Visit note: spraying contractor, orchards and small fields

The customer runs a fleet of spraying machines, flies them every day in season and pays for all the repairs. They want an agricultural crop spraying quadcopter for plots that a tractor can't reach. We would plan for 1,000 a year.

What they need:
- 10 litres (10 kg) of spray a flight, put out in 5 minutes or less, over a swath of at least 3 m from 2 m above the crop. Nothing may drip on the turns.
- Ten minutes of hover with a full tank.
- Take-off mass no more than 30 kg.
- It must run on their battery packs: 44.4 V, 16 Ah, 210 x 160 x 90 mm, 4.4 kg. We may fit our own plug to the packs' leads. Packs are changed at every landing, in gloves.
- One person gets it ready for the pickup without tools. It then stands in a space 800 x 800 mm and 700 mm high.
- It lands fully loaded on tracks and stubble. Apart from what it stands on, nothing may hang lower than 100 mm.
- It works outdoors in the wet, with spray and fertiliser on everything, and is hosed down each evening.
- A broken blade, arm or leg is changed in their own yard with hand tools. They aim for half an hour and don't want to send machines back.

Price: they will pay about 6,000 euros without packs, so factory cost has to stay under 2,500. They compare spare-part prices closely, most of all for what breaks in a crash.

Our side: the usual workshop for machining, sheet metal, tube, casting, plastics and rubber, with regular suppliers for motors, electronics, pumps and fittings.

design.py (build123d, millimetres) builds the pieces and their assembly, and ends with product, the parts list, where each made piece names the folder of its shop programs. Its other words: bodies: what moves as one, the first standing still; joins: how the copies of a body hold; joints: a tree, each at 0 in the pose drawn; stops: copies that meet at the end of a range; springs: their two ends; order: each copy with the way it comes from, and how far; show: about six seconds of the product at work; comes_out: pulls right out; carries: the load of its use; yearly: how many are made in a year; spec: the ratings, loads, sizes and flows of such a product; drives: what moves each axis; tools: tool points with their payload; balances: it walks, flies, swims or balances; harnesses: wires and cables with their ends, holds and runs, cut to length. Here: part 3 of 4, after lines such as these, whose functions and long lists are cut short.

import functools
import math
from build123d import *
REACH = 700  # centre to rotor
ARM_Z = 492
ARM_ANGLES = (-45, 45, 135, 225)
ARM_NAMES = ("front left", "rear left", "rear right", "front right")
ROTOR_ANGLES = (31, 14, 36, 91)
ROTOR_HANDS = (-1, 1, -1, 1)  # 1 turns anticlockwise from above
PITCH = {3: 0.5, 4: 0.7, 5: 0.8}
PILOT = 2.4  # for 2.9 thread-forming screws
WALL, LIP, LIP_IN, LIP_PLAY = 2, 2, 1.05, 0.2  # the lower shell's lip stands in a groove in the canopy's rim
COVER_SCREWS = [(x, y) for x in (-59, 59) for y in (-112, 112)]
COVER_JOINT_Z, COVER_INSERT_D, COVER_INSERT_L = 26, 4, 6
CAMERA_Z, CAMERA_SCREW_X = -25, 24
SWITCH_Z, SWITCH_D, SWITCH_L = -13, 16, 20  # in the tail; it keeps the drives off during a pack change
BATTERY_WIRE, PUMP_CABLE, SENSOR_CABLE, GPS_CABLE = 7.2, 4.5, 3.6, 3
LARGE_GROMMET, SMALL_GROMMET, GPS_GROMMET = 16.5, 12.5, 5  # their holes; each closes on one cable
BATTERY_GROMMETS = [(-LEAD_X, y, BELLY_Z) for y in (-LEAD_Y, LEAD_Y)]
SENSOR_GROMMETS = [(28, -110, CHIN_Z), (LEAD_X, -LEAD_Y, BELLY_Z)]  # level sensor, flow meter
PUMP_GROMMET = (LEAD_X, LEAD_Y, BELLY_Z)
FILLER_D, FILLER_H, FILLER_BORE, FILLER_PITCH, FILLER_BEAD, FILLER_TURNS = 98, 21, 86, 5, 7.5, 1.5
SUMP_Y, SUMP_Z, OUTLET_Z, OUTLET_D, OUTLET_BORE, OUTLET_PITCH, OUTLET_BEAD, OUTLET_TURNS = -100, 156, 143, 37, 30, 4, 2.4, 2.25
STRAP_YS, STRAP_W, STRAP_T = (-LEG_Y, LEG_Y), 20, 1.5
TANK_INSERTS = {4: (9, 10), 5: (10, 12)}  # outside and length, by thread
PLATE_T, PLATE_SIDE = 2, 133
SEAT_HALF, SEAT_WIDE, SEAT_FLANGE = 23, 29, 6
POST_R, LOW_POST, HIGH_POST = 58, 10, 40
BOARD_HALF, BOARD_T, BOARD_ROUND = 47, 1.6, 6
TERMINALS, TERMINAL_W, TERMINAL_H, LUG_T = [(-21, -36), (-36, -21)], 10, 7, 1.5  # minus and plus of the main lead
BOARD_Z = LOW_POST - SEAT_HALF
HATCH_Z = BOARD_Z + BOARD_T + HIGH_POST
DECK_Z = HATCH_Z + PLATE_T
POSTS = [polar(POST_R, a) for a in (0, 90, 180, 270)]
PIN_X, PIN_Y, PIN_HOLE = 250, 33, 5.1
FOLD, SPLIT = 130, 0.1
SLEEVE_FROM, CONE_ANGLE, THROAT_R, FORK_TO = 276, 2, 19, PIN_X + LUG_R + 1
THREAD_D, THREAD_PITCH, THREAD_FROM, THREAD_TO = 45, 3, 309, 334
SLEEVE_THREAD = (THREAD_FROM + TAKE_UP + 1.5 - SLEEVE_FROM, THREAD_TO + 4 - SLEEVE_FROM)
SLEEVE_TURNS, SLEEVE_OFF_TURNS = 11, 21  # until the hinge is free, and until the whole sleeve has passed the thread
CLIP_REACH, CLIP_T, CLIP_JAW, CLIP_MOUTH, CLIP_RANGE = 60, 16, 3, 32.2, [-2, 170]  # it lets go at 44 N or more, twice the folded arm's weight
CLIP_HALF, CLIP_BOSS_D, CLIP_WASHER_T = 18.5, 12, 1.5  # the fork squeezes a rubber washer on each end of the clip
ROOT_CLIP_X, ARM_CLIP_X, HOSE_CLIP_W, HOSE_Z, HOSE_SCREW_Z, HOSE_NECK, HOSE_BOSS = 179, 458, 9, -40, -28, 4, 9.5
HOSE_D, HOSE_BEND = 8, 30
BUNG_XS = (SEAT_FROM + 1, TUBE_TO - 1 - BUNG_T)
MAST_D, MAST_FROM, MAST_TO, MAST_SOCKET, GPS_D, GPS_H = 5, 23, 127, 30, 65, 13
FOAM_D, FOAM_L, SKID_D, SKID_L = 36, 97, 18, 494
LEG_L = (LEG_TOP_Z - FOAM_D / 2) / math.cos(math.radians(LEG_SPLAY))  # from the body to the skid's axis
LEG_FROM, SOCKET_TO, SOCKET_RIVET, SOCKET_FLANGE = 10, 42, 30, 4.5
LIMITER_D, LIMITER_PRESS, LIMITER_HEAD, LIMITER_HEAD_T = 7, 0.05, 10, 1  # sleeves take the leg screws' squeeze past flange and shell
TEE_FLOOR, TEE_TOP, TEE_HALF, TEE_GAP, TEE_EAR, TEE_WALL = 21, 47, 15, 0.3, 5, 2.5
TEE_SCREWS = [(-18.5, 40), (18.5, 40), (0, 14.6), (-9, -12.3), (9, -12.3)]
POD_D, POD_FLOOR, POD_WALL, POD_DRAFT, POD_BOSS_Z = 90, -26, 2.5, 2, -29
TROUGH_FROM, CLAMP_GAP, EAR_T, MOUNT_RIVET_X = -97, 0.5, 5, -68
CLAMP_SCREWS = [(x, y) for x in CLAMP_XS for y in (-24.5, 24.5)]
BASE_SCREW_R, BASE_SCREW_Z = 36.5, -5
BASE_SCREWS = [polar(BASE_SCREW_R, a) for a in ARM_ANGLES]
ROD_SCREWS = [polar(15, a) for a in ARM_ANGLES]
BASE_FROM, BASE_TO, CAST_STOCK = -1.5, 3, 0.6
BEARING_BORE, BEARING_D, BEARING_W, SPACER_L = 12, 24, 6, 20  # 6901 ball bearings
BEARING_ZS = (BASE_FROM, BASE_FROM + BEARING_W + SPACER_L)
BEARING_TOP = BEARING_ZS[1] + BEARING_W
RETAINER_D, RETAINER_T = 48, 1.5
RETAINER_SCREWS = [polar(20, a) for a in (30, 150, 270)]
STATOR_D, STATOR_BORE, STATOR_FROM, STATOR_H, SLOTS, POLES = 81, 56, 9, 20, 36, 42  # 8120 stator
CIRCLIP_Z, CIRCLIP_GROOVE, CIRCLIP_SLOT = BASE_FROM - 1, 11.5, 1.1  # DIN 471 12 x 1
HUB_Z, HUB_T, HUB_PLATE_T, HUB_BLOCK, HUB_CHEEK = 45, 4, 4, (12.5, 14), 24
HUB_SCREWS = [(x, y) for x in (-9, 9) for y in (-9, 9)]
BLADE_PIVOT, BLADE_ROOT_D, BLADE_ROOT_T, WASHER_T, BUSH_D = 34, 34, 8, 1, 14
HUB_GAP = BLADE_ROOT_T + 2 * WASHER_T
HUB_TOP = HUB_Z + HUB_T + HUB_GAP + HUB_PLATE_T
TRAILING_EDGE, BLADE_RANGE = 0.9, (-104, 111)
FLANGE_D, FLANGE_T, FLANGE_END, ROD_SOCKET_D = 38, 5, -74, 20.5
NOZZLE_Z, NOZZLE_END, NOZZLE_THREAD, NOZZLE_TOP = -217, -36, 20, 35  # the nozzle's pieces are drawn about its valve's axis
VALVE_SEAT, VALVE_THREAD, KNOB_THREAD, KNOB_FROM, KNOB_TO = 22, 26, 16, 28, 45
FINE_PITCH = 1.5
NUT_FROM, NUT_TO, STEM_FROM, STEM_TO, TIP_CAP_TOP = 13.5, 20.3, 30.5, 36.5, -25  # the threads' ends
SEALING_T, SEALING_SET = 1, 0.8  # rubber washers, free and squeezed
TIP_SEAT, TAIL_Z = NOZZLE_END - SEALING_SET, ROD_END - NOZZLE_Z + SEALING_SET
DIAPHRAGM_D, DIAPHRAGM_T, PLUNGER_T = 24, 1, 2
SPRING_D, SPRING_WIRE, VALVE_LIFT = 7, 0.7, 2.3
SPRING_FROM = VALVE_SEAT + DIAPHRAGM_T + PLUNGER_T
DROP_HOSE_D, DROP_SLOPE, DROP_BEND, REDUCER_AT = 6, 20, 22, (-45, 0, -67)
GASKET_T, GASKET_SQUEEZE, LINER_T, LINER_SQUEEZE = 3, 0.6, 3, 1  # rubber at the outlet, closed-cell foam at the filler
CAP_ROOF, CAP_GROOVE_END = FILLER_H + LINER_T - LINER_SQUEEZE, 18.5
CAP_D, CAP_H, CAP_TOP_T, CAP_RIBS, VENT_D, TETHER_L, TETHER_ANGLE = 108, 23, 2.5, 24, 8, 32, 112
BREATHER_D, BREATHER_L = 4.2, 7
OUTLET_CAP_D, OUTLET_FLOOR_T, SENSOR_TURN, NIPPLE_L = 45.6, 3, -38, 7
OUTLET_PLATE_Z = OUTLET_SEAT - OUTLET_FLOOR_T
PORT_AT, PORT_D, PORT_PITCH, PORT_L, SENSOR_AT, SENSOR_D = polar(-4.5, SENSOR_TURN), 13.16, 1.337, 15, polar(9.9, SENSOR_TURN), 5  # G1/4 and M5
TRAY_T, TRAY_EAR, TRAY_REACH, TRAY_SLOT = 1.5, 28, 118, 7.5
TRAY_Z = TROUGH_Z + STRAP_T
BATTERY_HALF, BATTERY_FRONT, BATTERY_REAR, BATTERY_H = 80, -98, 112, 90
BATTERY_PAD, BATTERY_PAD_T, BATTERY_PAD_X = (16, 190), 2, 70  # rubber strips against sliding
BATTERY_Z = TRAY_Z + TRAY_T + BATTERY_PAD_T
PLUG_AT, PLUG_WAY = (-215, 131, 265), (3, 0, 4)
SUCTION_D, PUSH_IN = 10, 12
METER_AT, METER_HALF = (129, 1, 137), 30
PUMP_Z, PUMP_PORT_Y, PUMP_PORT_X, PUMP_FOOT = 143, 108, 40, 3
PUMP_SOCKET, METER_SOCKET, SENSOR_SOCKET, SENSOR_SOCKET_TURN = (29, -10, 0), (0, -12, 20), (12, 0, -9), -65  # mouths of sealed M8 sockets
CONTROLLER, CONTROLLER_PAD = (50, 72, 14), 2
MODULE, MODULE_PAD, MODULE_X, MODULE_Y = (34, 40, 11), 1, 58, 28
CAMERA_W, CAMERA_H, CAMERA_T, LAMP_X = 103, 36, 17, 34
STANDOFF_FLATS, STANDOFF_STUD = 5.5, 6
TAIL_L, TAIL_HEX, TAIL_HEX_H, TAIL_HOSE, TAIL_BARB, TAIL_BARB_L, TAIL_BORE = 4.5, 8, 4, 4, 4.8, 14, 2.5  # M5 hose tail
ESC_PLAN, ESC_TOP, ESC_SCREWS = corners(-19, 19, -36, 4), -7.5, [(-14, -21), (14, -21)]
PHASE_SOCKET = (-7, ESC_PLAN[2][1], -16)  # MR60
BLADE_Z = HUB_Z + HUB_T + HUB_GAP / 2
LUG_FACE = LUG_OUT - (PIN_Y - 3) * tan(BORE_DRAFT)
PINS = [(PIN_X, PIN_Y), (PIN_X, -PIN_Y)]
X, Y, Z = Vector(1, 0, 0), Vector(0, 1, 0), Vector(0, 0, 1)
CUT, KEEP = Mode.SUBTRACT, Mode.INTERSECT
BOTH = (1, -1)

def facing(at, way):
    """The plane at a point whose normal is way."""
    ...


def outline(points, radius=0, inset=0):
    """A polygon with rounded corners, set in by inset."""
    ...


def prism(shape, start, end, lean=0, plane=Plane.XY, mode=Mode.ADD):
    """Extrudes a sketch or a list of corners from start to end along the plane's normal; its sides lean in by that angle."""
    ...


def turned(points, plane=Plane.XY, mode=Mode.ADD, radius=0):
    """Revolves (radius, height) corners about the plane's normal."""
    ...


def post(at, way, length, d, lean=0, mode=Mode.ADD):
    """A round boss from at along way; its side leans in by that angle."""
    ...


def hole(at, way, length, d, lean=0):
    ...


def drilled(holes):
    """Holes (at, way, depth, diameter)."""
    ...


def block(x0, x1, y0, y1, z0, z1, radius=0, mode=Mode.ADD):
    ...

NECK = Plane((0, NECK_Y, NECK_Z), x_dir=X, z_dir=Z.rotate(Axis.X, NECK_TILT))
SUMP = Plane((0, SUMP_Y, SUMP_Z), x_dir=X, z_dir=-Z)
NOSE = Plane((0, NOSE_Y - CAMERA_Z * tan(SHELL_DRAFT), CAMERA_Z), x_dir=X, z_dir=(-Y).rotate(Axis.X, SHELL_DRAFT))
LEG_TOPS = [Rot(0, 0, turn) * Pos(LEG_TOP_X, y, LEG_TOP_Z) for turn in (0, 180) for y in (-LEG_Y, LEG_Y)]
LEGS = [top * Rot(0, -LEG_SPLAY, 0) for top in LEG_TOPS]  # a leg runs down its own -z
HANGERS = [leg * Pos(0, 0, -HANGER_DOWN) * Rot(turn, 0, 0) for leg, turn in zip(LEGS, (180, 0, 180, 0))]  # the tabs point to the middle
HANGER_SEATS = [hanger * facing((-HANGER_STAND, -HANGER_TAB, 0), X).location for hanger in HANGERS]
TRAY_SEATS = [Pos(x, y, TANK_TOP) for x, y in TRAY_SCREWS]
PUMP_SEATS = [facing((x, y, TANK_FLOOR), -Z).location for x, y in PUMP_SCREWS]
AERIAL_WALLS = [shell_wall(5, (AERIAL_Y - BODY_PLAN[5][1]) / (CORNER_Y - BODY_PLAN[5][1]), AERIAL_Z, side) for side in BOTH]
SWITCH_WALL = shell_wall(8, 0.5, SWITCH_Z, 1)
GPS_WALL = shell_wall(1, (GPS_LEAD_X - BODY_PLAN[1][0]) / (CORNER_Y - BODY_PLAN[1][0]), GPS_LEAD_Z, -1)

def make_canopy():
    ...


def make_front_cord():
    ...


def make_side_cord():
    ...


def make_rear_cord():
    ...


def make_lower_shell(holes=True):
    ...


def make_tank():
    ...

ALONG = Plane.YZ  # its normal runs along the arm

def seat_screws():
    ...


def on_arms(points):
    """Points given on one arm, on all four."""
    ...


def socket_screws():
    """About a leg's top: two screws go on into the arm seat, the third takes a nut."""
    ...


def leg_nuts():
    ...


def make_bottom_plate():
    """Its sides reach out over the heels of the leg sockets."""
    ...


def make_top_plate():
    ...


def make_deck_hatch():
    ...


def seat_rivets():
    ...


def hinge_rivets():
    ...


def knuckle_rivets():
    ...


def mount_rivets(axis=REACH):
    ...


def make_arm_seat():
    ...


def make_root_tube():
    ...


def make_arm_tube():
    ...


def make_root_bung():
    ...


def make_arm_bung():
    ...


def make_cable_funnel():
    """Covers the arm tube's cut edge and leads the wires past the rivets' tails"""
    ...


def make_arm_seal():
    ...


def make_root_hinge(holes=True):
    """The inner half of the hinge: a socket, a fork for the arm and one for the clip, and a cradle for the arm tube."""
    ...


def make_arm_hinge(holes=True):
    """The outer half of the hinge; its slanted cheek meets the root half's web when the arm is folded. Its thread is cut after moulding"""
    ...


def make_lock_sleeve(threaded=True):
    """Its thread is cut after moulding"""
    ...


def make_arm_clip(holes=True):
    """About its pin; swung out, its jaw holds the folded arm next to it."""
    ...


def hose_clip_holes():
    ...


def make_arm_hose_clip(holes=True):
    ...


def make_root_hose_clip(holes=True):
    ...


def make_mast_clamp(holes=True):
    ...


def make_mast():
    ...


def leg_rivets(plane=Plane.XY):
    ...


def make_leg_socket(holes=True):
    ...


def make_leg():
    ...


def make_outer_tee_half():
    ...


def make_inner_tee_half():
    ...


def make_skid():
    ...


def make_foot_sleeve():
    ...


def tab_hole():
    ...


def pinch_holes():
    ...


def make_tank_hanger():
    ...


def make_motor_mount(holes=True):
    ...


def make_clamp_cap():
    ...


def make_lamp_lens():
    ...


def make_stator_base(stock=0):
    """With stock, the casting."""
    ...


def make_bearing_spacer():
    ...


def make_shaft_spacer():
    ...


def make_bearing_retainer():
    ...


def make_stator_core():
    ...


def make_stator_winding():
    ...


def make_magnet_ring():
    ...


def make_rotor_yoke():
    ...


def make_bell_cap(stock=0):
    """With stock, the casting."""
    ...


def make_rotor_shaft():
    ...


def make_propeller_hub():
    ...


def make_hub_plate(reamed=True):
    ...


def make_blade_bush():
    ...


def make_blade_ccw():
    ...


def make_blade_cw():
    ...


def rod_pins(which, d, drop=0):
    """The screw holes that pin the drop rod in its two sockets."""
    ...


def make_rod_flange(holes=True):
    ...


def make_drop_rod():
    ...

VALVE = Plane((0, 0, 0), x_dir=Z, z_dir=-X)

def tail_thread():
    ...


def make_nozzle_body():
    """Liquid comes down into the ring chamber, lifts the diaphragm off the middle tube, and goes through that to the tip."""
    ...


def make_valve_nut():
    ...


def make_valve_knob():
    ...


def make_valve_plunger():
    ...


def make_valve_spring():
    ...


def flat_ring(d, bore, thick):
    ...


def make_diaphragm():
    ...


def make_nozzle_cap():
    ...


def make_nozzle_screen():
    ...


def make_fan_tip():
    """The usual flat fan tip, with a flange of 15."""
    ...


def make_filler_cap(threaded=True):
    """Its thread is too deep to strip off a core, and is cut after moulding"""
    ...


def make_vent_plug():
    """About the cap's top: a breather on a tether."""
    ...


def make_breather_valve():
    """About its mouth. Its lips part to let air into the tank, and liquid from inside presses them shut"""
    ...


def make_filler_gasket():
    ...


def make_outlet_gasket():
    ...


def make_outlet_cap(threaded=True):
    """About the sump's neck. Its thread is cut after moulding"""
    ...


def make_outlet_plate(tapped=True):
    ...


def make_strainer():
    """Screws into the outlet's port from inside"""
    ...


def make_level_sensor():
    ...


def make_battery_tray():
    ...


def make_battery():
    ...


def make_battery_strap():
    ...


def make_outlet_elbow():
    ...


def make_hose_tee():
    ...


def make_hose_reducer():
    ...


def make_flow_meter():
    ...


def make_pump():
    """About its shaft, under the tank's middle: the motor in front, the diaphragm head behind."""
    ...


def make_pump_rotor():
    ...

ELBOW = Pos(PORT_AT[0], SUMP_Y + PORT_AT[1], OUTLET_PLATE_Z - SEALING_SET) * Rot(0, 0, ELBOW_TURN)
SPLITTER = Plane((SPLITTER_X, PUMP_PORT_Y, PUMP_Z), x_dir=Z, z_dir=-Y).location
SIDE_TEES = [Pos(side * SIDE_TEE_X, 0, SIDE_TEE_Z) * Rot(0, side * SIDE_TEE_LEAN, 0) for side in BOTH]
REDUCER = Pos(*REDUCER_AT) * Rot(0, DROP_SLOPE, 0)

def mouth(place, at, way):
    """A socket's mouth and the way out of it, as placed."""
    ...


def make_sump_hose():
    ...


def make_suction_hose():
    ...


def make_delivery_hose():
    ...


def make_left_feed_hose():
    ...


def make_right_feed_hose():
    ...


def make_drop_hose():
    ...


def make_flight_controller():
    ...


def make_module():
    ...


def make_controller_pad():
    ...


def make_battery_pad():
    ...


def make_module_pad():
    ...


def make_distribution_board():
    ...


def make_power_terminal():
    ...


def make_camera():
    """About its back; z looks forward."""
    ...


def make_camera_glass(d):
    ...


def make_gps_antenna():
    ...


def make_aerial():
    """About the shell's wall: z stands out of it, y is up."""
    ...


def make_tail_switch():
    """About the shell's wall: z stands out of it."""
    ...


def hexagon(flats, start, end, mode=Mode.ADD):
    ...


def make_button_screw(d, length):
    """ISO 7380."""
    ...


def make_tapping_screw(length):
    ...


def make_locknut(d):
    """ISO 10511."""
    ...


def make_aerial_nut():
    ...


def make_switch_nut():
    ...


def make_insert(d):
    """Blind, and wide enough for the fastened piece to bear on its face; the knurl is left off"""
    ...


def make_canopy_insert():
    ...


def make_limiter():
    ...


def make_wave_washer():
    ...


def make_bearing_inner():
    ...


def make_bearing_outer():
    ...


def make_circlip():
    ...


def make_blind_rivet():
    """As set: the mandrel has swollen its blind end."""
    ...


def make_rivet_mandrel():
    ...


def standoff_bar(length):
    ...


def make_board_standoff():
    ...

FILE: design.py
def make_deck_standoff():
    neck = 1.5 * PITCH[3]
    with BuildPart() as standoff:
        standoff_bar(HIGH_POST)
        hole(Z * HIGH_POST, -Z, STANDOFF_STUD, 3)
        post((0, 0, 0), -Z, neck, 3 - 1.3 * PITCH[3])
        post(-Z * neck, -Z, STANDOFF_STUD - neck, 3)
        chamfer(standoff.edges().group_by(Axis.Z)[0], 0.6 * PITCH[3])
    return standoff.part


def make_hose_tail():
    on_base, neck = (Align.CENTER, Align.CENTER, Align.MIN), 0.2 * TAIL_BARB_L
    barb = (TAIL_BARB_L - neck) / 3
    with BuildPart() as tail:
        hexagon(TAIL_HEX, 0, TAIL_HEX_H)
        Cone(TAIL_HEX * 0.475 + 1.732 * TAIL_HEX_H, TAIL_HEX * 0.475, TAIL_HEX_H, align=on_base, mode=KEEP)
        post(-Z * PITCH[5], -Z, TAIL_L - PITCH[5], 5)
        chamfer(tail.edges().group_by(Axis.Z)[0], 0.6 * PITCH[5])
        post((0, 0, 0), -Z, PITCH[5], 5 - 1.3 * PITCH[5])
        post(Z * TAIL_HEX_H, Z, neck, TAIL_HOSE)
        with Locations(*[(0, 0, TAIL_HEX_H + neck + k * barb) for k in range(3)]):
            Cone(TAIL_BARB / 2, TAIL_HOSE / 2 - 0.1, barb, align=on_base)
        hole(-Z * TAIL_L, Z, TAIL_L + TAIL_HEX_H + TAIL_BARB_L, TAIL_BORE)
    return tail.part


def make_grommet(hole_d, cable_d):
    """About the wall's inner face, as it sits stretched on its cable."""
    bore, groove, lip = cable_d / 2, hole_d / 2, min(2, hole_d / 4)
    rim, under = groove + lip, -WALL - lip
    with BuildPart() as grommet:
        turned([(bore, under - lip), (bore + 0.6, under - lip), (groove, under), (rim - 0.6, under), (rim, under + 0.6), (rim, -WALL), (groove, -WALL), (groove, 0), (rim, 0), (rim, lip - 0.6),
                (rim - 0.6, lip), (bore + 0.6, lip), (bore, lip - 0.6)])
    return grommet.part


def make_speed_controller():
    """Potted; a tongue carries the position lamp over the mount's window."""
    floor = POD_FLOOR + POD_WALL
    with BuildPart() as controller:
        prism(outline(ESC_PLAN, 2), floor, ESC_TOP)
        block(-42, -13, -7, 3.5, floor + 0.5, floor + 3)
        block(-40, -34, -3, 3, floor - 1.5, floor + 1)
        with Locations(PHASE_SOCKET):
            Box(19.2, 16, 8.2, mode=CUT)
        drilled([((x, y, floor), Z, 5, 3) for x, y in ESC_SCREWS])
    return controller.part


# Places
BODY = Pos(0, 0, ARM_Z)
ARMS = [BODY * Rot(0, 0, angle) for angle in ARM_ANGLES]
PODS = [arm * Pos(REACH, 0, 0) for arm in ARMS]
BASES = [pod * Rot(0, 0, -90) for pod in PODS]  # the phase leads come down on the outer side
NOZZLES = [pod * Pos(0, 0, NOZZLE_Z) for pod in PODS]
ROTORS = [Pos(pod.position) * Rot(0, 0, angle) for pod, angle in zip(PODS, ROTOR_ANGLES)]
PIVOTS = [rotor * Rot(0, 0, turn) * Pos(BLADE_PIVOT, 0, 0) for rotor in ROTORS for turn in (0, 180)]
TEES = [leg * Pos(0, 0, -LEG_L) for leg in LEGS]
SKIDS = [Pos(tee.position.X, 0, FOAM_D / 2) for tee in TEES[::2]]
QUARTERS = [(1, -1), (1, 1), (-1, 1), (-1, -1)]
MODULES = [BODY * Pos(x * MODULE_X, y * MODULE_Y, DECK_Z + MODULE_PAD) * Rot(0, 0, 90 - 90 * y) for x, y in QUARTERS]
AUTOPILOT = BODY * Pos(0, 0, DECK_Z + CONTROLLER_PAD)
MAIN_PLUG = Plane(PLUG_AT, x_dir=Y.cross(Vector(PLUG_WAY)), z_dir=PLUG_WAY).location
CAMERA = BODY * NOSE.location
AERIALS = [BODY * wall.location for wall in AERIAL_WALLS]
SWITCH = BODY * SWITCH_WALL.location
GPS_INLET = BODY * GPS_WALL.location
BOARD = BODY * Pos(0, 0, BOARD_Z) * Rot(0, 0, ARM_ANGLES[0])
TERMINAL_SEATS = [BOARD * Pos(x, y, BOARD_T) for x, y in TERMINALS]
GPS = Pos((ARMS[3] * Pos(ROOT_CLIP_X, 0, MAST_TO - 6)).position)
CAP = NECK.location * Rot(0, 0, TETHER_ANGLE)
OUTLET = Pos(0, SUMP_Y, OUTLET_PLATE_Z)
SENSOR = OUTLET * Pos(*SENSOR_AT, -SEALING_SET) * Rot(0, 0, SENSOR_SOCKET_TURN)


def pivots(hand):
    return [pivot for k, pivot in enumerate(PIVOTS) if ROTOR_HANDS[k // 2] == hand]


def up(points, z):
    return [Pos(x, y, z) for x, y in points]


def down(points, z):
    return [Pos(x, y, z) * Rot(180, 0, 0) for x, y in points]


def heads(holes):
    """The places of the fasteners that go into these holes."""
    return [facing(at, -way).location for at, way, _, _ in holes]


def each(piece, frames, places=(Location(),)):
    """A copy at each place in each frame."""
    return [frame * place * piece for frame in frames for place in places]


ARM_RIVETS = seat_rivets() + hinge_rivets() + knuckle_rivets() + mount_rivets()
RIVETS = [frame * head for arm, leg in zip(ARMS, LEGS) for frame, holes in ((arm, ARM_RIVETS), (leg, leg_rivets())) for head in heads(holes)]


if __name__ == "__main__":
    screw, nut, module = make_button_screw, make_locknut, make_module()
    assembly = Compound(children=[
        BODY * Pos(0, 0, -SEAT_HALF - PLATE_T) * make_bottom_plate(),  # Bottom plate-1
        BODY * Pos(0, 0, SEAT_HALF) * make_top_plate(),  # Top plate-1
        BODY * Pos(0, 0, HATCH_Z) * make_deck_hatch(),  # Deck hatch-1
        BODY * make_canopy(),  # Canopy-1
        BODY * make_lower_shell(),  # Lower shell-1
        *each(make_canopy_insert(), [BODY], down(COVER_SCREWS, COVER_JOINT_Z)),  # Canopy insert
        *each(screw(3, 8), [BODY], down(COVER_SCREWS, COVER_JOINT_Z - WALL)),  # Canopy screw
        BODY * make_front_cord(),  # Front seam seal-1
        *each(make_side_cord(), [BODY], [Rot(0, 0, turn) for turn in (0, 180)]),  # Side seam seal
        BODY * make_rear_cord(),  # Rear seam seal-1
        *each(make_grommet(LARGE_GROMMET, BATTERY_WIRE), [BODY], [Pos(x, y, z + WALL) for x, y, z in BATTERY_GROMMETS]),  # Grommet
        *each(make_grommet(SMALL_GROMMET, SENSOR_CABLE), [BODY], [Pos(x, y, z + WALL) for x, y, z in SENSOR_GROMMETS]),  # Sensor grommet
        BODY * Pos(PUMP_GROMMET) * Pos(0, 0, WALL) * make_grommet(SMALL_GROMMET, PUMP_CABLE),  # Pump grommet-1
        GPS_INLET * Pos(0, 0, -WALL) * Rot(180, 0, 0) * make_grommet(GPS_GROMMET, GPS_CABLE),  # GPS grommet-1
        *each(screw(4, 8), ARMS, up(seat_screws(), SEAT_HALF + PLATE_T)),  # Top plate screw, thread lock
        *each(screw(4, 8), [BODY], down([(x, y) for x, y in on_arms(seat_screws()) if abs(y) > abs(x)], -SEAT_HALF - PLATE_T)),  # Bottom plate screw, thread lock
        BOARD * make_distribution_board(),  # Distribution board-1
        *each(make_power_terminal(), TERMINAL_SEATS),  # Power terminal
        *each(screw(5, 8), TERMINAL_SEATS, [Pos(0, 0, TERMINAL_H + LUG_T)]),  # Terminal screw, nylon patch
        *each(make_board_standoff(), [BODY], up(POSTS, -SEAT_HALF)),  # Board standoff
        *each(make_deck_standoff(), [BODY], up(POSTS, BOARD_Z + BOARD_T)),  # Deck standoff
        *each(screw(3, 6), [BODY], down(POSTS, -SEAT_HALF - PLATE_T)),  # Standoff screw, thread lock
        *each(screw(3, 6), [BODY], up(POSTS, DECK_Z)),  # Deck screw, thread lock
        BODY * Pos(0, 0, DECK_Z) * make_controller_pad(),  # Controller pad-1
        AUTOPILOT * make_flight_controller(),  # Flight controller-1
        *each(make_module_pad(), MODULES, [Pos(0, 0, -MODULE_PAD)]),  # Module pad
        MODULES[0] * module,  # Radio receiver-1

        MODULES[1] * module,  # Pump controller-1
        MODULES[2] * module,  # Power module-1
        MODULES[3] * module,  # Bus hub-1
        CAMERA * make_camera(),  # Camera-1
        CAMERA * Pos(0, 0, CAMERA_T - 1.5) * make_camera_glass(14),  # Camera lens-1
        *each(make_camera_glass(18), [CAMERA], up([(-LAMP_X, 0), (LAMP_X, 0)], CAMERA_T - 4)),  # Camera lamp glass
        *each(screw(3, 8), [CAMERA], down([(-CAMERA_SCREW_X, 0), (CAMERA_SCREW_X, 0)], -WALL)),  # Camera screw, nylon patch
        *each(make_aerial(), AERIALS),  # Aerial
        *each(make_aerial_nut(), AERIALS, down([(0, 0)], -WALL)),  # Aerial nut
        SWITCH * make_tail_switch(),  # Tail switch-1
        SWITCH * Pos(0, 0, -WALL) * Rot(180, 0, 0) * make_switch_nut(),  # Switch nut-1
        ARMS[3] * Pos(ROOT_CLIP_X, 0, 0) * make_mast_clamp(),  # Mast clamp-1
        ARMS[3] * Pos(ROOT_CLIP_X, 0, 0) * make_mast(),  # Mast-1
        GPS * make_gps_antenna(),  # GPS antenna-1
        *each(make_arm_seat(), ARMS),  # Arm seat
        *each(make_root_tube(), ARMS),  # Root tube
        *each(make_arm_seal(), ARMS),  # Arm seal
        *each(make_root_hinge(), ARMS),  # Root hinge
        *each(make_arm_hinge(), ARMS),  # Arm hinge
        *each(make_arm_tube(), ARMS),  # Arm tube
        *each(make_cable_funnel(), ARMS),  # Cable funnel
        *each(make_root_bung(), ARMS, [ALONG.offset(BUNG_XS[0]).location]),  # Root bung
        *each(make_arm_bung(), ARMS, [ALONG.offset(BUNG_XS[1]).location]),  # Arm bung
        *each(make_lock_sleeve(), ARMS, [ALONG.offset(SLEEVE_FROM).location]),  # Lock sleeve
        *each(make_arm_clip(), ARMS, [Pos(PIN_X, -PIN_Y, 0)]),  # Arm clip
        *each(flat_ring(CLIP_BOSS_D, 5.3, CLIP_WASHER_T), ARMS, up(PINS[1:], CLIP_HALF) + down(PINS[1:], -CLIP_HALF)),  # Clip washer
        *each(screw(5, 55), ARMS, up(PINS, LUG_FACE)),  # Hinge bolt
        *each(nut(5), ARMS, down(PINS, -LUG_FACE)),  # Hinge nut
        *each(make_blind_rivet(), RIVETS),  # Blind rivet
        *each(make_rivet_mandrel(), RIVETS),  # Rivet mandrel
        *each(make_root_hose_clip(), ARMS[:3], [Pos(ROOT_CLIP_X, 0, 0)]),  # Root hose clip
        *each(make_arm_hose_clip(), ARMS, [Pos(ARM_CLIP_X, 0, 0)]),  # Arm hose clip
        *each(make_tapping_screw(13), ARMS, [Pos(ROOT_CLIP_X, 0, 0) * heads(hose_clip_holes())[0]]),  # Root clip screw
        *each(make_tapping_screw(13), ARMS, [Pos(ARM_CLIP_X, 0, 0) * heads(hose_clip_holes())[0]]),  # Arm clip screw
        *each(make_motor_mount(), PODS),  # Motor mount
        *each(make_clamp_cap(), PODS),  # Clamp cap
        *each(screw(3, 10), PODS, up(CLAMP_SCREWS, CLAMP_GAP + EAR_T)),  # Clamp screw, thread lock
        *each(make_lamp_lens(), PODS, [Pos(0, 0, POD_FLOOR)]),  # Lamp lens
        *each(make_speed_controller(), PODS),  # Speed controller
        *each(screw(3, 6), PODS, down(ESC_SCREWS, POD_FLOOR)),  # Controller screw, thread lock
        *each(make_stator_base(), BASES),  # Stator base
        *each(screw(3, 8), PODS, down(BASE_SCREWS, BASE_SCREW_Z)),  # Motor screw, thread lock
        *each(make_stator_core(), PODS),  # Motor stator
        *each(make_stator_winding(), PODS),  # Stator winding
        *each(make_bearing_outer(), PODS, [Pos(0, 0, z) for z in BEARING_ZS]),  # Bearing outer ring
        *each(make_bearing_inner(), ROTORS, [Pos(0, 0, z) for z in BEARING_ZS]),  # Bearing inner ring
        *each(make_bearing_spacer(), PODS, [Pos(0, 0, BASE_FROM + BEARING_W)]),  # Bearing spacer
        *each(make_shaft_spacer(), ROTORS, [Pos(0, 0, BASE_FROM + BEARING_W)]),  # Shaft spacer
        *each(make_bearing_retainer(), BASES, [Pos(0, 0, BASE_FROM - RETAINER_T)]),  # Bearing retainer
        *each(screw(3, 6), BASES, down(RETAINER_SCREWS, BASE_FROM - RETAINER_T)),  # Retainer screw, thread lock
        *each(make_rotor_yoke(), ROTORS),  # Rotor yoke
        *each(make_magnet_ring(), ROTORS),  # Rotor magnets
        *each(make_bell_cap(), ROTORS),  # Bell cap
        *each(make_rotor_shaft(), ROTORS),  # Rotor shaft
        *each(make_wave_washer(), ROTORS, [Pos(0, 0, BEARING_TOP)]),  # Wave washer
        *each(make_circlip(), ROTORS, [Pos(0, 0, CIRCLIP_Z)]),  # Shaft circlip
        *each(make_propeller_hub(), ROTORS, [Pos(0, 0, HUB_Z)]),  # Propeller hub
        *each(make_hub_plate(), ROTORS, [Pos(0, 0, HUB_TOP - HUB_PLATE_T)]),  # Hub plate
        *each(screw(3, 25), ROTORS, up(HUB_SCREWS, HUB_TOP)),  # Hub screw, thread lock
        *each(make_blade_bush(), PIVOTS, [Pos(0, 0, HUB_Z + HUB_T)]),  # Blade bush
        *each(flat_ring(HUB_CHEEK, BUSH_D + 0.3, WASHER_T), PIVOTS, [Pos(0, 0, HUB_Z + HUB_T + z) for z in (0, HUB_GAP - WASHER_T)]),  # Blade washer
        *each(screw(5, 25), PIVOTS, [Pos(0, 0, HUB_TOP)]),  # Blade bolt
        *each(nut(5), PIVOTS, down([(0, 0)], HUB_Z)),  # Blade nut
        *each(make_blade_cw(), pivots(-1), [Pos(0, 0, BLADE_Z)]),  # Blade CW
        *each(make_blade_ccw(), pivots(1), [Pos(0, 0, BLADE_Z)]),  # Blade CCW
        *each(make_rod_flange(), PODS),  # Rod flange
        *each(screw(3, 10), PODS, down(ROD_SCREWS, POD_BOSS_Z - FLANGE_T)),  # Flange screw, thread lock
        *each(make_drop_rod(), PODS),  # Drop rod
        *each(make_tapping_screw(6.5), PODS, heads(rod_pins([0, 1], PILOT))),  # Rod screw
        *each(make_nozzle_body(), NOZZLES),  # Nozzle body
        *each(make_diaphragm(), NOZZLES, [VALVE.offset(VALVE_SEAT).location]),  # Diaphragm
        *each(make_valve_plunger(), NOZZLES, [VALVE.offset(VALVE_SEAT + DIAPHRAGM_T).location]),  # Valve plunger
        *each(make_valve_spring(), NOZZLES, [VALVE.offset(SPRING_FROM).location]),  # Valve spring
        *each(make_valve_nut(), NOZZLES, [VALVE.location]),  # Valve nut
        *each(make_valve_knob(), NOZZLES, [VALVE.location]),  # Valve knob
        *each(flat_ring(8, 5, SEALING_T), NOZZLES, [Pos(0, 0, TAIL_Z - SEALING_SET)]),  # Tail washer
        *each(make_hose_tail(), NOZZLES, [Pos(0, 0, TAIL_Z)]),  # Hose tail
        *each(flat_ring(16, 9.4, SEALING_T), NOZZLES, [Pos(0, 0, TIP_SEAT)]),  # Tip gasket
        *each(make_nozzle_screen(), NOZZLES, [Pos(0, 0, TIP_SEAT)]),  # Nozzle screen
        *each(make_fan_tip(), NOZZLES, [Pos(0, 0, TIP_SEAT - 1)]),  # Spray tip
        *each(make_nozzle_cap(), NOZZLES),  # Nozzle cap
        *each(make_drop_hose(), PODS),  # Drop hose
        *each(make_hose_reducer(), PODS, [REDUCER]),  # Hose reducer
        *each(make_leg_socket(), LEG_TOPS),  # Leg socket
        *each(make_limiter(), LEG_TOPS, down(socket_screws(), -SOCKET_FLANGE)),  # Compression limiter
        *each(screw(4, 16), LEG_TOPS, down(socket_screws(), -SOCKET_FLANGE - LIMITER_HEAD_T)),  # Socket screw, nylon patch
        *each(nut(4), [BODY], up(leg_nuts(), -SEAT_HALF)),  # Socket nut
        *each(make_leg(), LEGS),  # Leg
        *each(make_outer_tee_half(), TEES),  # Outer tee half
        *each(make_inner_tee_half(), TEES, [Rot(0, 0, 180)]),  # Inner tee half
        *each(screw(3, 10), TEES, [facing((TEE_EAR, y, z), X).location for y, z in TEE_SCREWS]),  # Tee screw, thread lock
        *each(make_skid(), SKIDS),  # Skid
        *each(make_foot_sleeve(), SKIDS, [Pos(0, k * (SKID_L - FOAM_L) / 2, 0) for k in (-1, 0, 1)]),  # Foot sleeve
        *each(make_tank_hanger(), HANGERS),  # Tank hanger
        *each(screw(3, 16), HANGERS, heads(pinch_holes())),  # Hanger screw, thread lock
        *each(screw(5, 12), HANGERS, heads(tab_hole())),  # Tank screw, thread lock
        Pos(0, 0, 0) * make_tank(),  # Tank-1
        *each(make_insert(5), HANGER_SEATS),  # Hanger insert
        *each(make_insert(4), TRAY_SEATS),  # Tray insert
        *each(make_insert(4), PUMP_SEATS),  # Pump insert
        CAP * make_filler_cap(),  # Filler cap-1
        CAP * Pos(0, 0, FILLER_H - LINER_SQUEEZE) * make_filler_gasket(),  # Filler gasket-1
        CAP * Pos(0, 0, CAP_ROOF + CAP_TOP_T) * make_vent_plug(),  # Vent plug-1
        CAP * Pos(0, 0, CAP_ROOF + CAP_TOP_T - 5 + BREATHER_L) * make_breather_valve(),  # Breather valve-1
        SUMP.location * make_outlet_cap(),  # Outlet cap-1
        OUTLET * make_outlet_plate(),  # Outlet plate-1
        OUTLET * Pos(0, 0, OUTLET_FLOOR_T) * make_outlet_gasket(),  # Outlet gasket-1
        OUTLET * Pos(*PORT_AT, PORT_L) * make_strainer(),  # Strainer-1
        SENSOR * make_level_sensor(),  # Level sensor-1
        OUTLET * Pos(*SENSOR_AT, -SEALING_T) * flat_ring(8, 5, SEALING_T),  # Sensor washer-1
        OUTLET * Pos(*SENSOR_AT, OUTLET_FLOOR_T) * Rot(0, 0, SENSOR_TURN + 30) * nut(5),  # Sensor nut-1
        OUTLET * Pos(*PORT_AT, -SEALING_T) * flat_ring(17, 13.2, SEALING_T),  # Elbow washer-1
        ELBOW * make_outlet_elbow(),  # Outlet elbow-1
        Pos(0, 0, TRAY_Z) * make_battery_tray(),  # Battery tray-1
        *each(screw(4, 8), TRAY_SEATS, [Pos(0, 0, TRAY_T)]),  # Tray screw, thread lock
        *each(make_battery_pad(), [Pos(side * BATTERY_PAD_X, (BATTERY_FRONT + BATTERY_REAR) / 2, TRAY_Z + TRAY_T) for side in BOTH]),  # Battery pad
        Pos(0, 0, BATTERY_Z) * make_battery(),  # Battery-1
        *each(make_battery_strap(), [Pos(0, y, 0) for y in STRAP_YS]),  # Battery strap
        Pos(0, 0, PUMP_Z) * make_pump(),  # Pump-1
        Pos(0, 0, PUMP_Z) * make_pump_rotor(),  # Pump shaft-1
        *each(screw(4, 10), PUMP_SEATS, [Pos(0, 0, PUMP_FOOT)]),  # Pump screw, thread lock
        Pos(METER_AT) * make_flow_meter(),  # Flow meter-1
        *each(make_hose_tee(), [*SIDE_TEES, SPLITTER]),  # Hose tee
        Pos(0, 0, 0) * make_sump_hose(),  # Sump hose-1
        Pos(0, 0, 0) * make_suction_hose(),  # Suction hose-1
        Pos(0, 0, 0) * make_delivery_hose(),  # Delivery hose-1
        Pos(0, 0, 0) * make_left_feed_hose(),  # Left feed hose-1
        Pos(0, 0, 0) * make_right_feed_hose(),  # Right feed hose-1
    ])


def made(folder, material, finish, **more):
    return {"folder": folder, "material": material, "finish": finish, **more}


def bought(name, material, finish, grams, **more):
    return {"bought": name, "material": material, "finish": finish, "grams": grams, **more}


def stainless(name):
    return {"bought": name, "material": "stainless steel 304", "finish": "stainless steel"}


def thread(male, d, pitch, start, end):
    return {"male": male, "d": d, "pitch": pitch, "from": list(start), "to": list(end)}


def names(piece, count=1, lot=0):
    """The names of the copies of a piece in its lot-th set of count."""
    return [f"{piece}-{lot * count + k + 1}" for k in range(count)]


def at(place, *point):
    return list((place * Pos(*point)).position)


def toward(place, way):
    return list(mouth(place, (0, 0, 0), way)[1])


def put(copies, way=None, travel=40, place=Location(), **more):
    step = {"put": [copies] if isinstance(copies, str) else copies, **more}
    return step if way is None else {**step, "from": toward(place, way), "travel": travel}


def group(name, *steps):
    return {"group": name, "steps": list(steps)}


def rivets(k, holes):
    """(body, mandrel, place) of the rivets in these holes of an arm or its leg."""
    lot = ARM_RIVETS + leg_rivets()
    return [(f"Blind rivet-{j + 1}", f"Rivet mandrel-{j + 1}", RIVETS[j]) for j in (k * len(lot) + lot.index(one) for one in holes)]


def riveted(k, holes):
    return [put([body, mandrel], Z, 20, place) for body, mandrel, place in rivets(k, holes)]


NYLON, ALLOY, EXTRUDED, DIECAST, LAMINATE = "PA6-GF30", "aluminium 6061-T6", "aluminium 6063-T6", "aluminium A380", "phenolic laminate"
BLACK, CARBON, COATED, WHITE, GREEN = "#1b1c20 plastic", "#26272c plastic", "#141518 paint", "#f4f4fa plastic", "#12b583 plastic"
HARD_ALLOY, ANODISED, CHARCOAL = "aluminium 7075-T6", "#141518 anodised aluminium", "#26272c anodised aluminium"
RIVET = "blind rivet 3.2 x 8, dome, aluminium, grip 3.5 to 5"
STATOR = "wound brushless outrunner motor stator 8120, 36 slots, 115 KV, 48 V, sensorless"
PUMP = "diaphragm pump with brushless motor 48 V 60 W, 5 l/min, 3.5 bar"
CAMERA_UNIT = "FPV camera with two lamps, 12 V 5 W"
NOZZLE_HOLDER = "anti-drip nozzle holder with diaphragm check valve, opens at 0.7 bar, 10 bar, for a 16 mm rod"
HOVER_AMPS = 83  # at 27 kg, with a full tank
ARM_COUNT = range(len(ARMS))


def soft_tube(d, length):
    return bought(f"polyurethane hose, {d} mm, cut to {length}", "TPU", "#cfd3d8 plastic", round(d * length / 280), flexible=True, tube=d)


def sealing_grommet(hole_d, cable_d, grams):
    return bought(f"sealing grommet IP67 for a {hole_d} mm hole and a {cable_d} mm cable, 2 mm panel, EPDM", "rubber EPDM", "black rubber", grams, flexible=True)


def tank_insert(d, grams):
    outside, length = TANK_INSERTS[d]
    return bought(f"blind knurled threaded insert for polyethylene M{d}, {outside} x {length}, brass", "brass", "brass", grams, threads=[thread(False, d, PITCH[d], Z * 0, Z * (1.5 - length))])


PIECES = {
    "Bottom plate": made("bottom_plate", HARD_ALLOY, CHARCOAL),
    "Top plate": made("top_plate", HARD_ALLOY, CHARCOAL),
    "Deck hatch": made("deck_hatch", LAMINATE, CARBON),
    "Canopy": made("canopy", "ASA", WHITE),
    "Lower shell": made("lower_shell", "ASA", WHITE),
    "Distribution board": made("distribution_board", "FR4", "green plastic"),
    "Controller pad": made("controller_pad", "foam", "grey rubber"),
    "Module pad": made("module_pad", "foam", "grey rubber"),
    "Mast clamp": made("mast_clamp", NYLON, BLACK),
    "Mast": made("mast", HARD_ALLOY, CHARCOAL),
    "Arm seat": made("arm_seat", ALLOY, ANODISED),
    "Root tube": made("root_tube", ALLOY, CHARCOAL),
    "Arm seal": made("arm_seal", "rubber EPDM", "black rubber"),
    "Root hinge": made("root_hinge", NYLON, BLACK),
    "Arm hinge": made("arm_hinge", NYLON, BLACK, threads=[thread(True, THREAD_D, THREAD_PITCH, X * THREAD_TO, X * THREAD_FROM)]),
    "Arm tube": made("arm_tube", ALLOY, CHARCOAL),
    "Cable funnel": made("cable_funnel", "PA6", BLACK),
    "Root bung": made("root_bung", "rubber EPDM", "black rubber"),
    "Arm bung": made("arm_bung", "rubber EPDM", "black rubber"),
    "Lock sleeve": made("lock_sleeve", NYLON, BLACK, threads=[thread(False, THREAD_D, THREAD_PITCH, *(Z * z for z in SLEEVE_THREAD))]),
    "Arm clip": made("arm_clip", NYLON, BLACK),
    "Root hose clip": made("root_hose_clip", NYLON, BLACK),
    "Arm hose clip": made("arm_hose_clip", NYLON, BLACK),
    "Motor mount": made("motor_mount", DIECAST, COATED),
    "Clamp cap": made("clamp_cap", DIECAST, COATED),
    "Lamp lens": made("lamp_lens", "PC", "#25e59a plastic"),
    "Stator base": made("stator_base", DIECAST, COATED),
    "Bearing spacer": made("bearing_spacer", ALLOY, "aluminium"),
    "Shaft spacer": made("shaft_spacer", ALLOY, "aluminium"),
    "Bearing retainer": made("bearing_retainer", "aluminium 5052-H32", "aluminium"),
    "Rotor yoke": made("rotor_yoke", "mild steel S235", COATED),
    "Bell cap": made("bell_cap", DIECAST, COATED),
    "Rotor shaft": made("rotor_shaft", "stainless steel 420", "stainless steel"),
    "Propeller hub": made("propeller_hub", ALLOY, ANODISED),
    "Hub plate": made("hub_plate", ALLOY, ANODISED),
    "Blade bush": made("blade_bush", "stainless steel 303", "stainless steel"),
    "Blade CW": made("blade_cw", NYLON, "#3c404c plastic"),
    "Blade CCW": made("blade_ccw", NYLON, "#3c404c plastic"),
    "Rod flange": made("rod_flange", NYLON, BLACK),
    "Drop rod": made("drop_rod", ALLOY, CHARCOAL),
    "Leg socket": made("leg_socket", NYLON, BLACK),
    "Leg": made("leg", ALLOY, CHARCOAL),
    "Outer tee half": made("outer_tee_half", DIECAST, COATED),
    "Inner tee half": made("inner_tee_half", DIECAST, COATED),
    "Skid": made("skid", HARD_ALLOY, CHARCOAL),
    "Foot sleeve": made("foot_sleeve", "foam", "black rubber"),
    "Tank hanger": made("tank_hanger", EXTRUDED, ANODISED),
    "Tank": made("tank", "HDPE", "#e9e9f7 plastic"),
    "Filler cap": made("filler_cap", "PP", "#1f9df5 plastic"),
    "Filler gasket": made("filler_gasket", "foam", "black rubber"),
    "Vent plug": made("vent_plug", "silicone", WHITE),
    "Outlet cap": made("outlet_cap", "PP", WHITE),
    "Outlet plate": made("outlet_plate", "PP", WHITE, threads=[thread(False, PORT_D, PORT_PITCH, (*PORT_AT, 0), (*PORT_AT, PORT_L))]),
    "Outlet gasket": made("outlet_gasket", "rubber FKM", "black rubber"),
    "Battery tray": made("battery_tray", "aluminium 5052-H32", ANODISED),
    "Battery pad": made("battery_pad", "rubber EPDM", "black rubber"),
    "Flight controller": bought("agricultural flight controller 5 V 3 W, with gyroscopes, accelerometers and barometer", "ABS", "dark grey plastic", 87),
    "Radio receiver": bought("2.4 GHz control and video receiver 12 V 3 W", "ABS", BLACK, 24),
    "Pump controller": bought("brushless pump speed controller 48 V 5 A, potted", "ABS", BLACK, 30),
    "Power module": bought("power module 12S to 5 V and 12 V, 3 A, DroneCAN, with switch input, potted", "ABS", BLACK, 41),
    "Bus hub": bought("CAN bus hub 5 V", "ABS", BLACK, 16),
    "Camera": bought(CAMERA_UNIT, "ASA", BLACK, 60, threads=[thread(False, 3, PITCH[3], (side * CAMERA_SCREW_X, 0, 0), (side * CAMERA_SCREW_X, 0, 8)) for side in BOTH]),
    "Camera lens": bought(CAMERA_UNIT, "PC", "#0a0c18 plastic", 1),
    "Camera lamp glass": bought(CAMERA_UNIT, "PC", "#f5f2dc plastic", 1),
    "Aerial": bought("2.4 GHz whip antenna with SMA bulkhead", "TPU", BLACK, 14, threads=[thread(True, 6.35, 0.706, Z * 0, Z * -9)]),
    "Aerial nut": bought("SMA nut 1/4-36", "brass", "brass", 0.4, threads=[thread(False, 6.35, 0.706, Z * 0, Z * 2)]),
    "Tail switch": bought("latching push switch IP67, changeover, 16 mm panel, with seal and lead", "PA6", BLACK, 8, threads=[thread(True, SWITCH_D, 1, Z * 0, Z * -10)]),
    "Switch nut": bought("panel nut M16 x 1, nylon", "PA6", BLACK, 0.3, threads=[thread(False, SWITCH_D, 1, Z * 0, Z * 2.5)]),
    "GPS antenna": bought("GNSS receiver and compass 5 V", "ASA", WHITE, 45),
    "Speed controller": bought("brushless speed controller 12S 80 A with position lamp, potted", "aluminium", "dark grey plastic", 90,
                               threads=[thread(False, 3, PITCH[3], (x, y, POD_FLOOR + POD_WALL), (x, y, POD_FLOOR + POD_WALL + 5)) for x, y in ESC_SCREWS]),
    "Power terminal": bought("PCB screw terminal M5, 85 A, REDCUBE 74650195", "brass", "tin", 4.8, threads=[thread(False, 5, PITCH[5], Z * TERMINAL_H, Z * 0)]),
    "Motor stator": bought(STATOR, "electrical steel M270-35A", "grey paint", 220),
    "Stator winding": bought(STATOR, "copper", "copper", 130),
    "Rotor magnets": bought("outrunner motor rotor magnet ring 8120, 42 poles, N42SH", "neodymium", "nickel", 68),
    "Bearing outer ring": {"bought": "BEARING 6901"},
    "Bearing inner ring": {"bought": "BEARING 6901"},
    "Shaft circlip": bought("shaft circlip DIN 471 12 x 1, groove 11.5 x 1.1", "spring steel", "blackened spring steel", 0.5, flexible=True),
    "Wave washer": bought("wave spring washer 15.6 x 12.8 x 0.2, 20 N", "spring steel", "bright steel", 0.1, flexible=True),
    "Clip washer": bought("rubber washer M5, 5.3 x 12 x 1.5, EPDM", "rubber EPDM", "black rubber", 0.2),
    "Blade washer": bought("plastic washer M14, 14.3 x 24 x 1, thin, nylon", "PA6", WHITE, 0.3),
    "Hose tail": bought("hose barb fitting M5, hose 4 mm, straight, brass", "brass", "brass", 3.4, threads=[thread(True, 5, PITCH[5], -Z * PITCH[5], -Z * TAIL_L)]),
    **{piece: bought(f"rubber sealing washer {size} x 1, FKM", "rubber FKM", "black rubber", 0.1)
       for piece, size in {"Tail washer": "5 x 8", "Sensor washer": "5 x 8", "Tip gasket": "9.4 x 16", "Elbow washer": "13.2 x 17"}.items()},
    "Nozzle body": bought(NOZZLE_HOLDER, NYLON, BLACK, 21, threads=[
        thread(True, NOZZLE_THREAD, FINE_PITCH, Z * NOZZLE_END, Z * TIP_CAP_TOP), thread(True, VALVE_THREAD, FINE_PITCH, X * -NUT_TO, X * -NUT_FROM),
        *[thread(False, d, PITCH[d], start, Vector(start) + way * depth) for start, way, depth, d in tail_thread()]]),
    "Diaphragm": bought(NOZZLE_HOLDER, "rubber FKM", "black rubber", 0.8),
    "Valve plunger": bought(NOZZLE_HOLDER, "acetal (POM)", WHITE, 0.3),
    "Valve spring": bought(NOZZLE_HOLDER, "stainless steel 304", "stainless steel", 0.7),
    "Valve nut": bought(NOZZLE_HOLDER, NYLON, BLACK, 8, threads=[thread(False, VALVE_THREAD, FINE_PITCH, Z * NUT_FROM, Z * NUT_TO), thread(True, KNOB_THREAD, FINE_PITCH, Z * STEM_TO, Z * STEM_FROM)]),
    "Valve knob": bought(NOZZLE_HOLDER, "PA6", GREEN, 4, threads=[thread(False, KNOB_THREAD, FINE_PITCH, Z * STEM_FROM, Z * STEM_TO)]),
    "Nozzle cap": bought("nozzle cap M20 x 1.5 for tips with a 15 mm flange", "PA6", GREEN, 6, threads=[thread(False, NOZZLE_THREAD, FINE_PITCH, Z * TIP_CAP_TOP, Z * (NOZZLE_END - 0.5))]),
    "Nozzle screen": bought("nozzle tip strainer, 50 mesh", "PP", "blue plastic", 1),
    "Spray tip": bought("flat fan spray tip 110-015, 0.6 l/min at 3 bar", "acetal (POM)", "#0c7d8a plastic", 1.5),
    "Hose reducer": bought("push-in reducer 8 to 6 mm, 10 bar", "PBT", BLACK, 7),
    "Hose tee": bought("push-in tee 8 mm, 10 bar", "PBT", BLACK, 12),
    "Outlet elbow": bought("push-in elbow G1/4 for 10 mm tube, all plastic, 10 bar", "PBT", BLACK, 14, threads=[thread(True, PORT_D, PORT_PITCH, Z * 0, Z * NIPPLE_L)]),
    "Strainer": bought("suction strainer G1/4, 19 mm, 30 mesh", "PP", WHITE, 2, threads=[thread(True, PORT_D, PORT_PITCH, Z * 0, -Z * NIPPLE_L)]),
    "Breather valve": bought("duckbill check valve 4.2 mm, opens at 5 mbar, silicone", "silicone", WHITE, 0.1),
    "Level sensor": bought("liquid level sensor probe 5 V", "PP", BLACK, 6, threads=[thread(True, SENSOR_D, PITCH[5], Z * 11, Z * 2)]),
    "Flow meter": bought("turbine flow meter 5 V, 0.3 to 6 l/min", "PA6", BLACK, 35),
    "Pump": bought(PUMP, "aluminium", COATED, 270),
    "Pump shaft": bought(PUMP, "steel", "steel", 70),
    "Battery": bought("lithium polymer battery 44.4 V 16 Ah with protection board, fuse and thermistor", "PC", "#d9dce2 plastic", 4400),
    "Battery strap": bought("hook-and-loop strap 20 x 600", "fabric", "#c9ccd2 plastic", 12, flexible=True),
    "Drop hose": soft_tube(DROP_HOSE_D, 150),
    "Sump hose": soft_tube(SUCTION_D, 170),
    "Suction hose": soft_tube(SUCTION_D, 155),
    "Delivery hose": soft_tube(HOSE_D, 48),
    "Left feed hose": soft_tube(HOSE_D, 480),
    "Right feed hose": soft_tube(HOSE_D, 300),
    "Grommet": sealing_grommet(LARGE_GROMMET, BATTERY_WIRE, 1.9),
    "Sensor grommet": sealing_grommet(SMALL_GROMMET, SENSOR_CABLE, 1.3),
    "Pump grommet": sealing_grommet(SMALL_GROMMET, PUMP_CABLE, 1.3),
    "GPS grommet": sealing_grommet(GPS_GROMMET, GPS_CABLE, 0.14),
    **{f"{side} seam seal": bought("closed-cell EPDM sponge cord 1.5 mm, self-adhesive", "foam", "black rubber", 0.13, flexible=True) for side in ("Front", "Side", "Rear")},
    "Compression limiter": bought("flanged compression limiter M4, 7 x 6.5, stainless", "stainless steel 304", "stainless steel", 1.65),
    "Board standoff": bought("hexagon standoff M3 x 10, female-female, 5.5 across flats, brass", "brass", "brass", 1.76,
                             threads=[thread(False, 3, PITCH[3], Z * end, Z * LOW_POST / 2) for end in (0, LOW_POST)]),
    "Deck standoff": bought("male-female hexagon standoff M3 x 40 + 6, 5.5 across flats, brass", "brass", "brass", 8.91,
                            threads=[thread(True, 3, PITCH[3], Z * -0.75, Z * -STANDOFF_STUD), thread(False, 3, PITCH[3], Z * HIGH_POST, Z * (HIGH_POST - STANDOFF_STUD))]),
    "Canopy insert": {"bought": "INSERT M3x6"},
    "Hanger insert": tank_insert(5, 6.3),
    **{f"{piece} insert": tank_insert(4, 4.5) for piece in ("Tray", "Pump")},
    "Blind rivet": bought(RIVET, "aluminium AlMg3.5", "aluminium", 0.19, set=True),
    "Rivet mandrel": bought(RIVET, "mild steel", "zinc steel", 0.22),
    **{f"{piece} screw": stainless(f"TAPPING 2.9x{length}") for piece, length in {"Root clip": 13, "Arm clip": 13, "Rod": 6.5}.items()},
    **{piece: stainless(f"ISO7380 {size}") for piece, size in {
        "Top plate screw, thread lock": "M4x8", "Bottom plate screw, thread lock": "M4x8", "Tray screw, thread lock": "M4x8", "Pump screw, thread lock": "M4x10", "Socket screw, nylon patch": "M4x16",
        "Standoff screw, thread lock": "M3x6", "Deck screw, thread lock": "M3x6", "Controller screw, thread lock": "M3x6", "Retainer screw, thread lock": "M3x6", "Camera screw, nylon patch": "M3x8",
        "Flange screw, thread lock": "M3x10", "Clamp screw, thread lock": "M3x10", "Tee screw, thread lock": "M3x10", "Hanger screw, thread lock": "M3x16", "Hub screw, thread lock": "M3x25",
        "Motor screw, thread lock": "M3x8", "Canopy screw": "M3x8", "Terminal screw, nylon patch": "M5x8", "Tank screw, thread lock": "M5x12", "Blade bolt": "M5x25", "Hinge bolt": "M5x55"}.items()},
    **{piece: stainless(f"ISO10511 M{d}") for piece, d in {"Hinge nut": 5, "Blade nut": 5, "Sensor nut": 5, "Socket nut": 4}.items()},
}
MODULE_NAMES = ("Radio receiver-1", "Pump controller-1", "Power module-1", "Bus hub-1")
BELLY_GROMMETS = [*names("Grommet", 2), *names("Sensor grommet", 2), "Pump grommet-1"]
SEAM_SEALS = ["Front seam seal-1", *names("Side seam seal", 2), "Rear seam seal-1"]


def blades(k):
    return names("Blade CCW" if ROTOR_HANDS[k] > 0 else "Blade CW", 2, k // 2)


def root_clip(k):
    return "Mast clamp-1" if k == 3 else f"Root hose clip-{k + 1}"


def arm_bodies(k):
    arm = {"Arm hinge": 1, "Arm tube": 1, "Arm hose clip": 1, "Arm clip screw": 1, "Motor mount": 1, "Clamp cap": 1, "Clamp screw, thread lock": 4, "Lamp lens": 1, "Cable funnel": 1, "Arm bung": 1,
           "Speed controller": 1, "Stator base": 1, "Motor screw, thread lock": 4, "Motor stator": 1, "Stator winding": 1, "Bearing outer ring": 2, "Bearing spacer": 1, "Bearing retainer": 1,
           "Retainer screw, thread lock": 3, "Rod flange": 1, "Flange screw, thread lock": 4, "Drop rod": 1, "Rod screw": 2, "Nozzle body": 1, "Diaphragm": 1, "Valve spring": 1, "Valve nut": 1,
           "Valve knob": 1, "Tail washer": 1, "Hose tail": 1, "Tip gasket": 1, "Nozzle screen": 1, "Spray tip": 1, "Nozzle cap": 1, "Drop hose": 1, "Hose reducer": 1,
           "Controller screw, thread lock": 2}
    rotor = {"Rotor yoke": 1, "Rotor magnets": 1, "Bell cap": 1, "Rotor shaft": 1, "Bearing inner ring": 2, "Shaft circlip": 1, "Propeller hub": 1, "Hub plate": 1, "Hub screw, thread lock": 4,
             "Blade bush": 2, "Blade washer": 4, "Blade bolt": 2, "Blade nut": 2, "Wave washer": 1, "Shaft spacer": 1}
    side, set_in_arm = ARM_NAMES[k], [copy for *pair, _ in rivets(k, knuckle_rivets() + mount_rivets()) for copy in pair]
    return {f"{side} arm": [copy for piece, count in arm.items() for copy in names(piece, count, k)] + set_in_arm,
            f"{side} rotor": [copy for piece, count in rotor.items() for copy in names(piece, count, k)],
            f"{side} sleeve": names("Lock sleeve", 1, k), f"{side} clip": names("Arm clip", 1, k) + names("Clip washer", 2, k), f"{side} valve": names("Valve plunger", 1, k),
            **{f"{side} blade {j + 1}": [copy] for j, copy in enumerate(blades(k))}}


def stowed(k):
    """The sleeve screwed back, the hub across the arm, and both blades laid in along it."""
    side = ARM_NAMES[k]
    return {f"{side} sleeve": 360 * SLEEVE_TURNS, f"{side} rotor": (ARM_ANGLES[k] + 90 - ROTOR_ANGLES[k]) % 360, f"{side} blade 1": 86, f"{side} blade 2": -86}

def arm_joints(k):
    side, arm, ahead = ARM_NAMES[k], ARMS[k], (k + 1) % len(ARMS)
    return [
        {"name": f"{side} fold", "type": "hinge", "on": "frame", "moves": f"{side} arm", "at": at(arm, PIN_X, PIN_Y, 0), "axis": Z, "range": [0, FOLD],
         "after": {**stowed(k), **stowed(ahead), f"{ARM_NAMES[ahead]} fold": 55}, "holds_by": [f"Lock sleeve-{k + 1}", f"Root hinge-{k + 1}"]},
        {"name": f"{side} sleeve", "type": "screw", "on": f"{side} arm", "moves": f"{side} sleeve", "at": at(arm, THREAD_FROM, 0, 0), "axis": toward(arm, X), "pitch": THREAD_PITCH,
         "range": [0, 360 * SLEEVE_OFF_TURNS], "comes_out": True},  # after six turns it is off its thread and slides on
        {"name": f"{side} clip", "type": "hinge", "on": "frame", "moves": f"{side} clip", "at": at(arm, PIN_X, -PIN_Y, 0), "axis": Z, "range": CLIP_RANGE,
         "holds_by": [f"Clip washer-{2 * k + 1}", f"Root hinge-{k + 1}"]},
        {"name": f"{side} valve", "type": "slide", "on": f"{side} arm", "moves": f"{side} valve", "at": at(NOZZLES[k], -SPRING_FROM, 0, 0), "axis": toward(arm, -X), "range": [0, VALVE_LIFT],
         "holds_by": "load"},
        {"name": f"{side} rotor", "type": "hinge", "on": f"{side} arm", "moves": f"{side} rotor", "at": at(PODS[k], 0, 0, STATOR_FROM), "axis": Z},
        *[{"name": f"{side} blade {j + 1}", "type": "hinge", "on": f"{side} rotor", "moves": f"{side} blade {j + 1}", "at": at(PIVOTS[2 * k + j], 0, 0, BLADE_Z), "axis": Z,
           "range": sorted(ROTOR_HANDS[k] * end for end in BLADE_RANGE), "holds_by": [f"Blade washer-{4 * k + 2 * j + 1}", copy]} for j, copy in enumerate(blades(k))]]


def arm_joins(k):
    n = k + 1
    pairs = [("Root tube", "Arm seat", "glue"), ("Root tube", "Root hinge", "glue"), ("Arm tube", "Arm hinge", "glue"), ("Arm seal", "Root tube", "press"), ("Arm hose clip", "Arm tube", "clamp"),
             ("Clamp cap", "Arm tube", "clamp"), ("Motor mount", "Arm tube", "clamp"), ("Lamp lens", "Motor mount", "glue"), ("Cable funnel", "Arm tube", "glue"),
             ("Root bung", "Root tube", "press"), ("Arm bung", "Arm tube", "press"),
             ("Motor stator", "Stator base", "glue"), ("Rotor magnets", "Rotor yoke", "glue"), ("Bell cap", "Rotor yoke", "glue"), ("Rotor shaft", "Bell cap", "press"),
             ("Drop rod", "Rod flange", "glue"), ("Drop hose", "Hose tail", "press"), ("Drop hose", "Hose reducer", "press"), ("Leg", "Leg socket", "glue"), ("Tank hanger", "Leg", "clamp")]
    return [*[[f"{a}-{n}", f"{b}-{n}", how] for a, b, how in pairs], [root_clip(k), f"Root tube-{n}", "clamp"],
            *[[copy, f"Stator base-{n}", how] for copy, how in zip(names("Bearing outer ring", 2, k), ("glue", "press"))],
            *[[copy, f"Leg socket-{n}", "press"] for copy in names("Compression limiter", 3, k)], [f"Canopy insert-{n}", "Canopy-1", "press"],
            *[[f"{half} tee half-{n}", held, "clamp"] for half in ("Outer", "Inner") for held in (f"Leg-{n}", f"Skid-{k // 2 + 1}")],
            *[[f"{piece} insert-{n}", "Tank-1", "press"] for piece in ("Hanger", "Tray", "Pump")],
            [f"Module pad-{n}", "Deck hatch-1", "glue"], [MODULE_NAMES[k], f"Module pad-{n}", "glue"]]


def root_steps(k):
    n, arm = k + 1, ARMS[k]
    return [group(f"root {n}", put(f"Arm seat-{n}"), put(f"Root tube-{n}", X, 50, arm), *riveted(k, seat_rivets()), put(f"Arm seal-{n}", X, 90, arm),
                  put(root_clip(k), X, 70, arm), put(f"Root clip screw-{n}", Y, 20, arm), put(f"Root hinge-{n}", X, 60, arm), *riveted(k, hinge_rivets()),
                  put(f"Arm clip-{n}", -Y, 30, arm), put(names("Clip washer", 2, k), -Y, 20, arm), put(f"Hinge bolt-{2 * n}", Z, 60), put(f"Hinge nut-{2 * n}", -Z, 15)),
            put(f"@root {n}", Z, 80)]
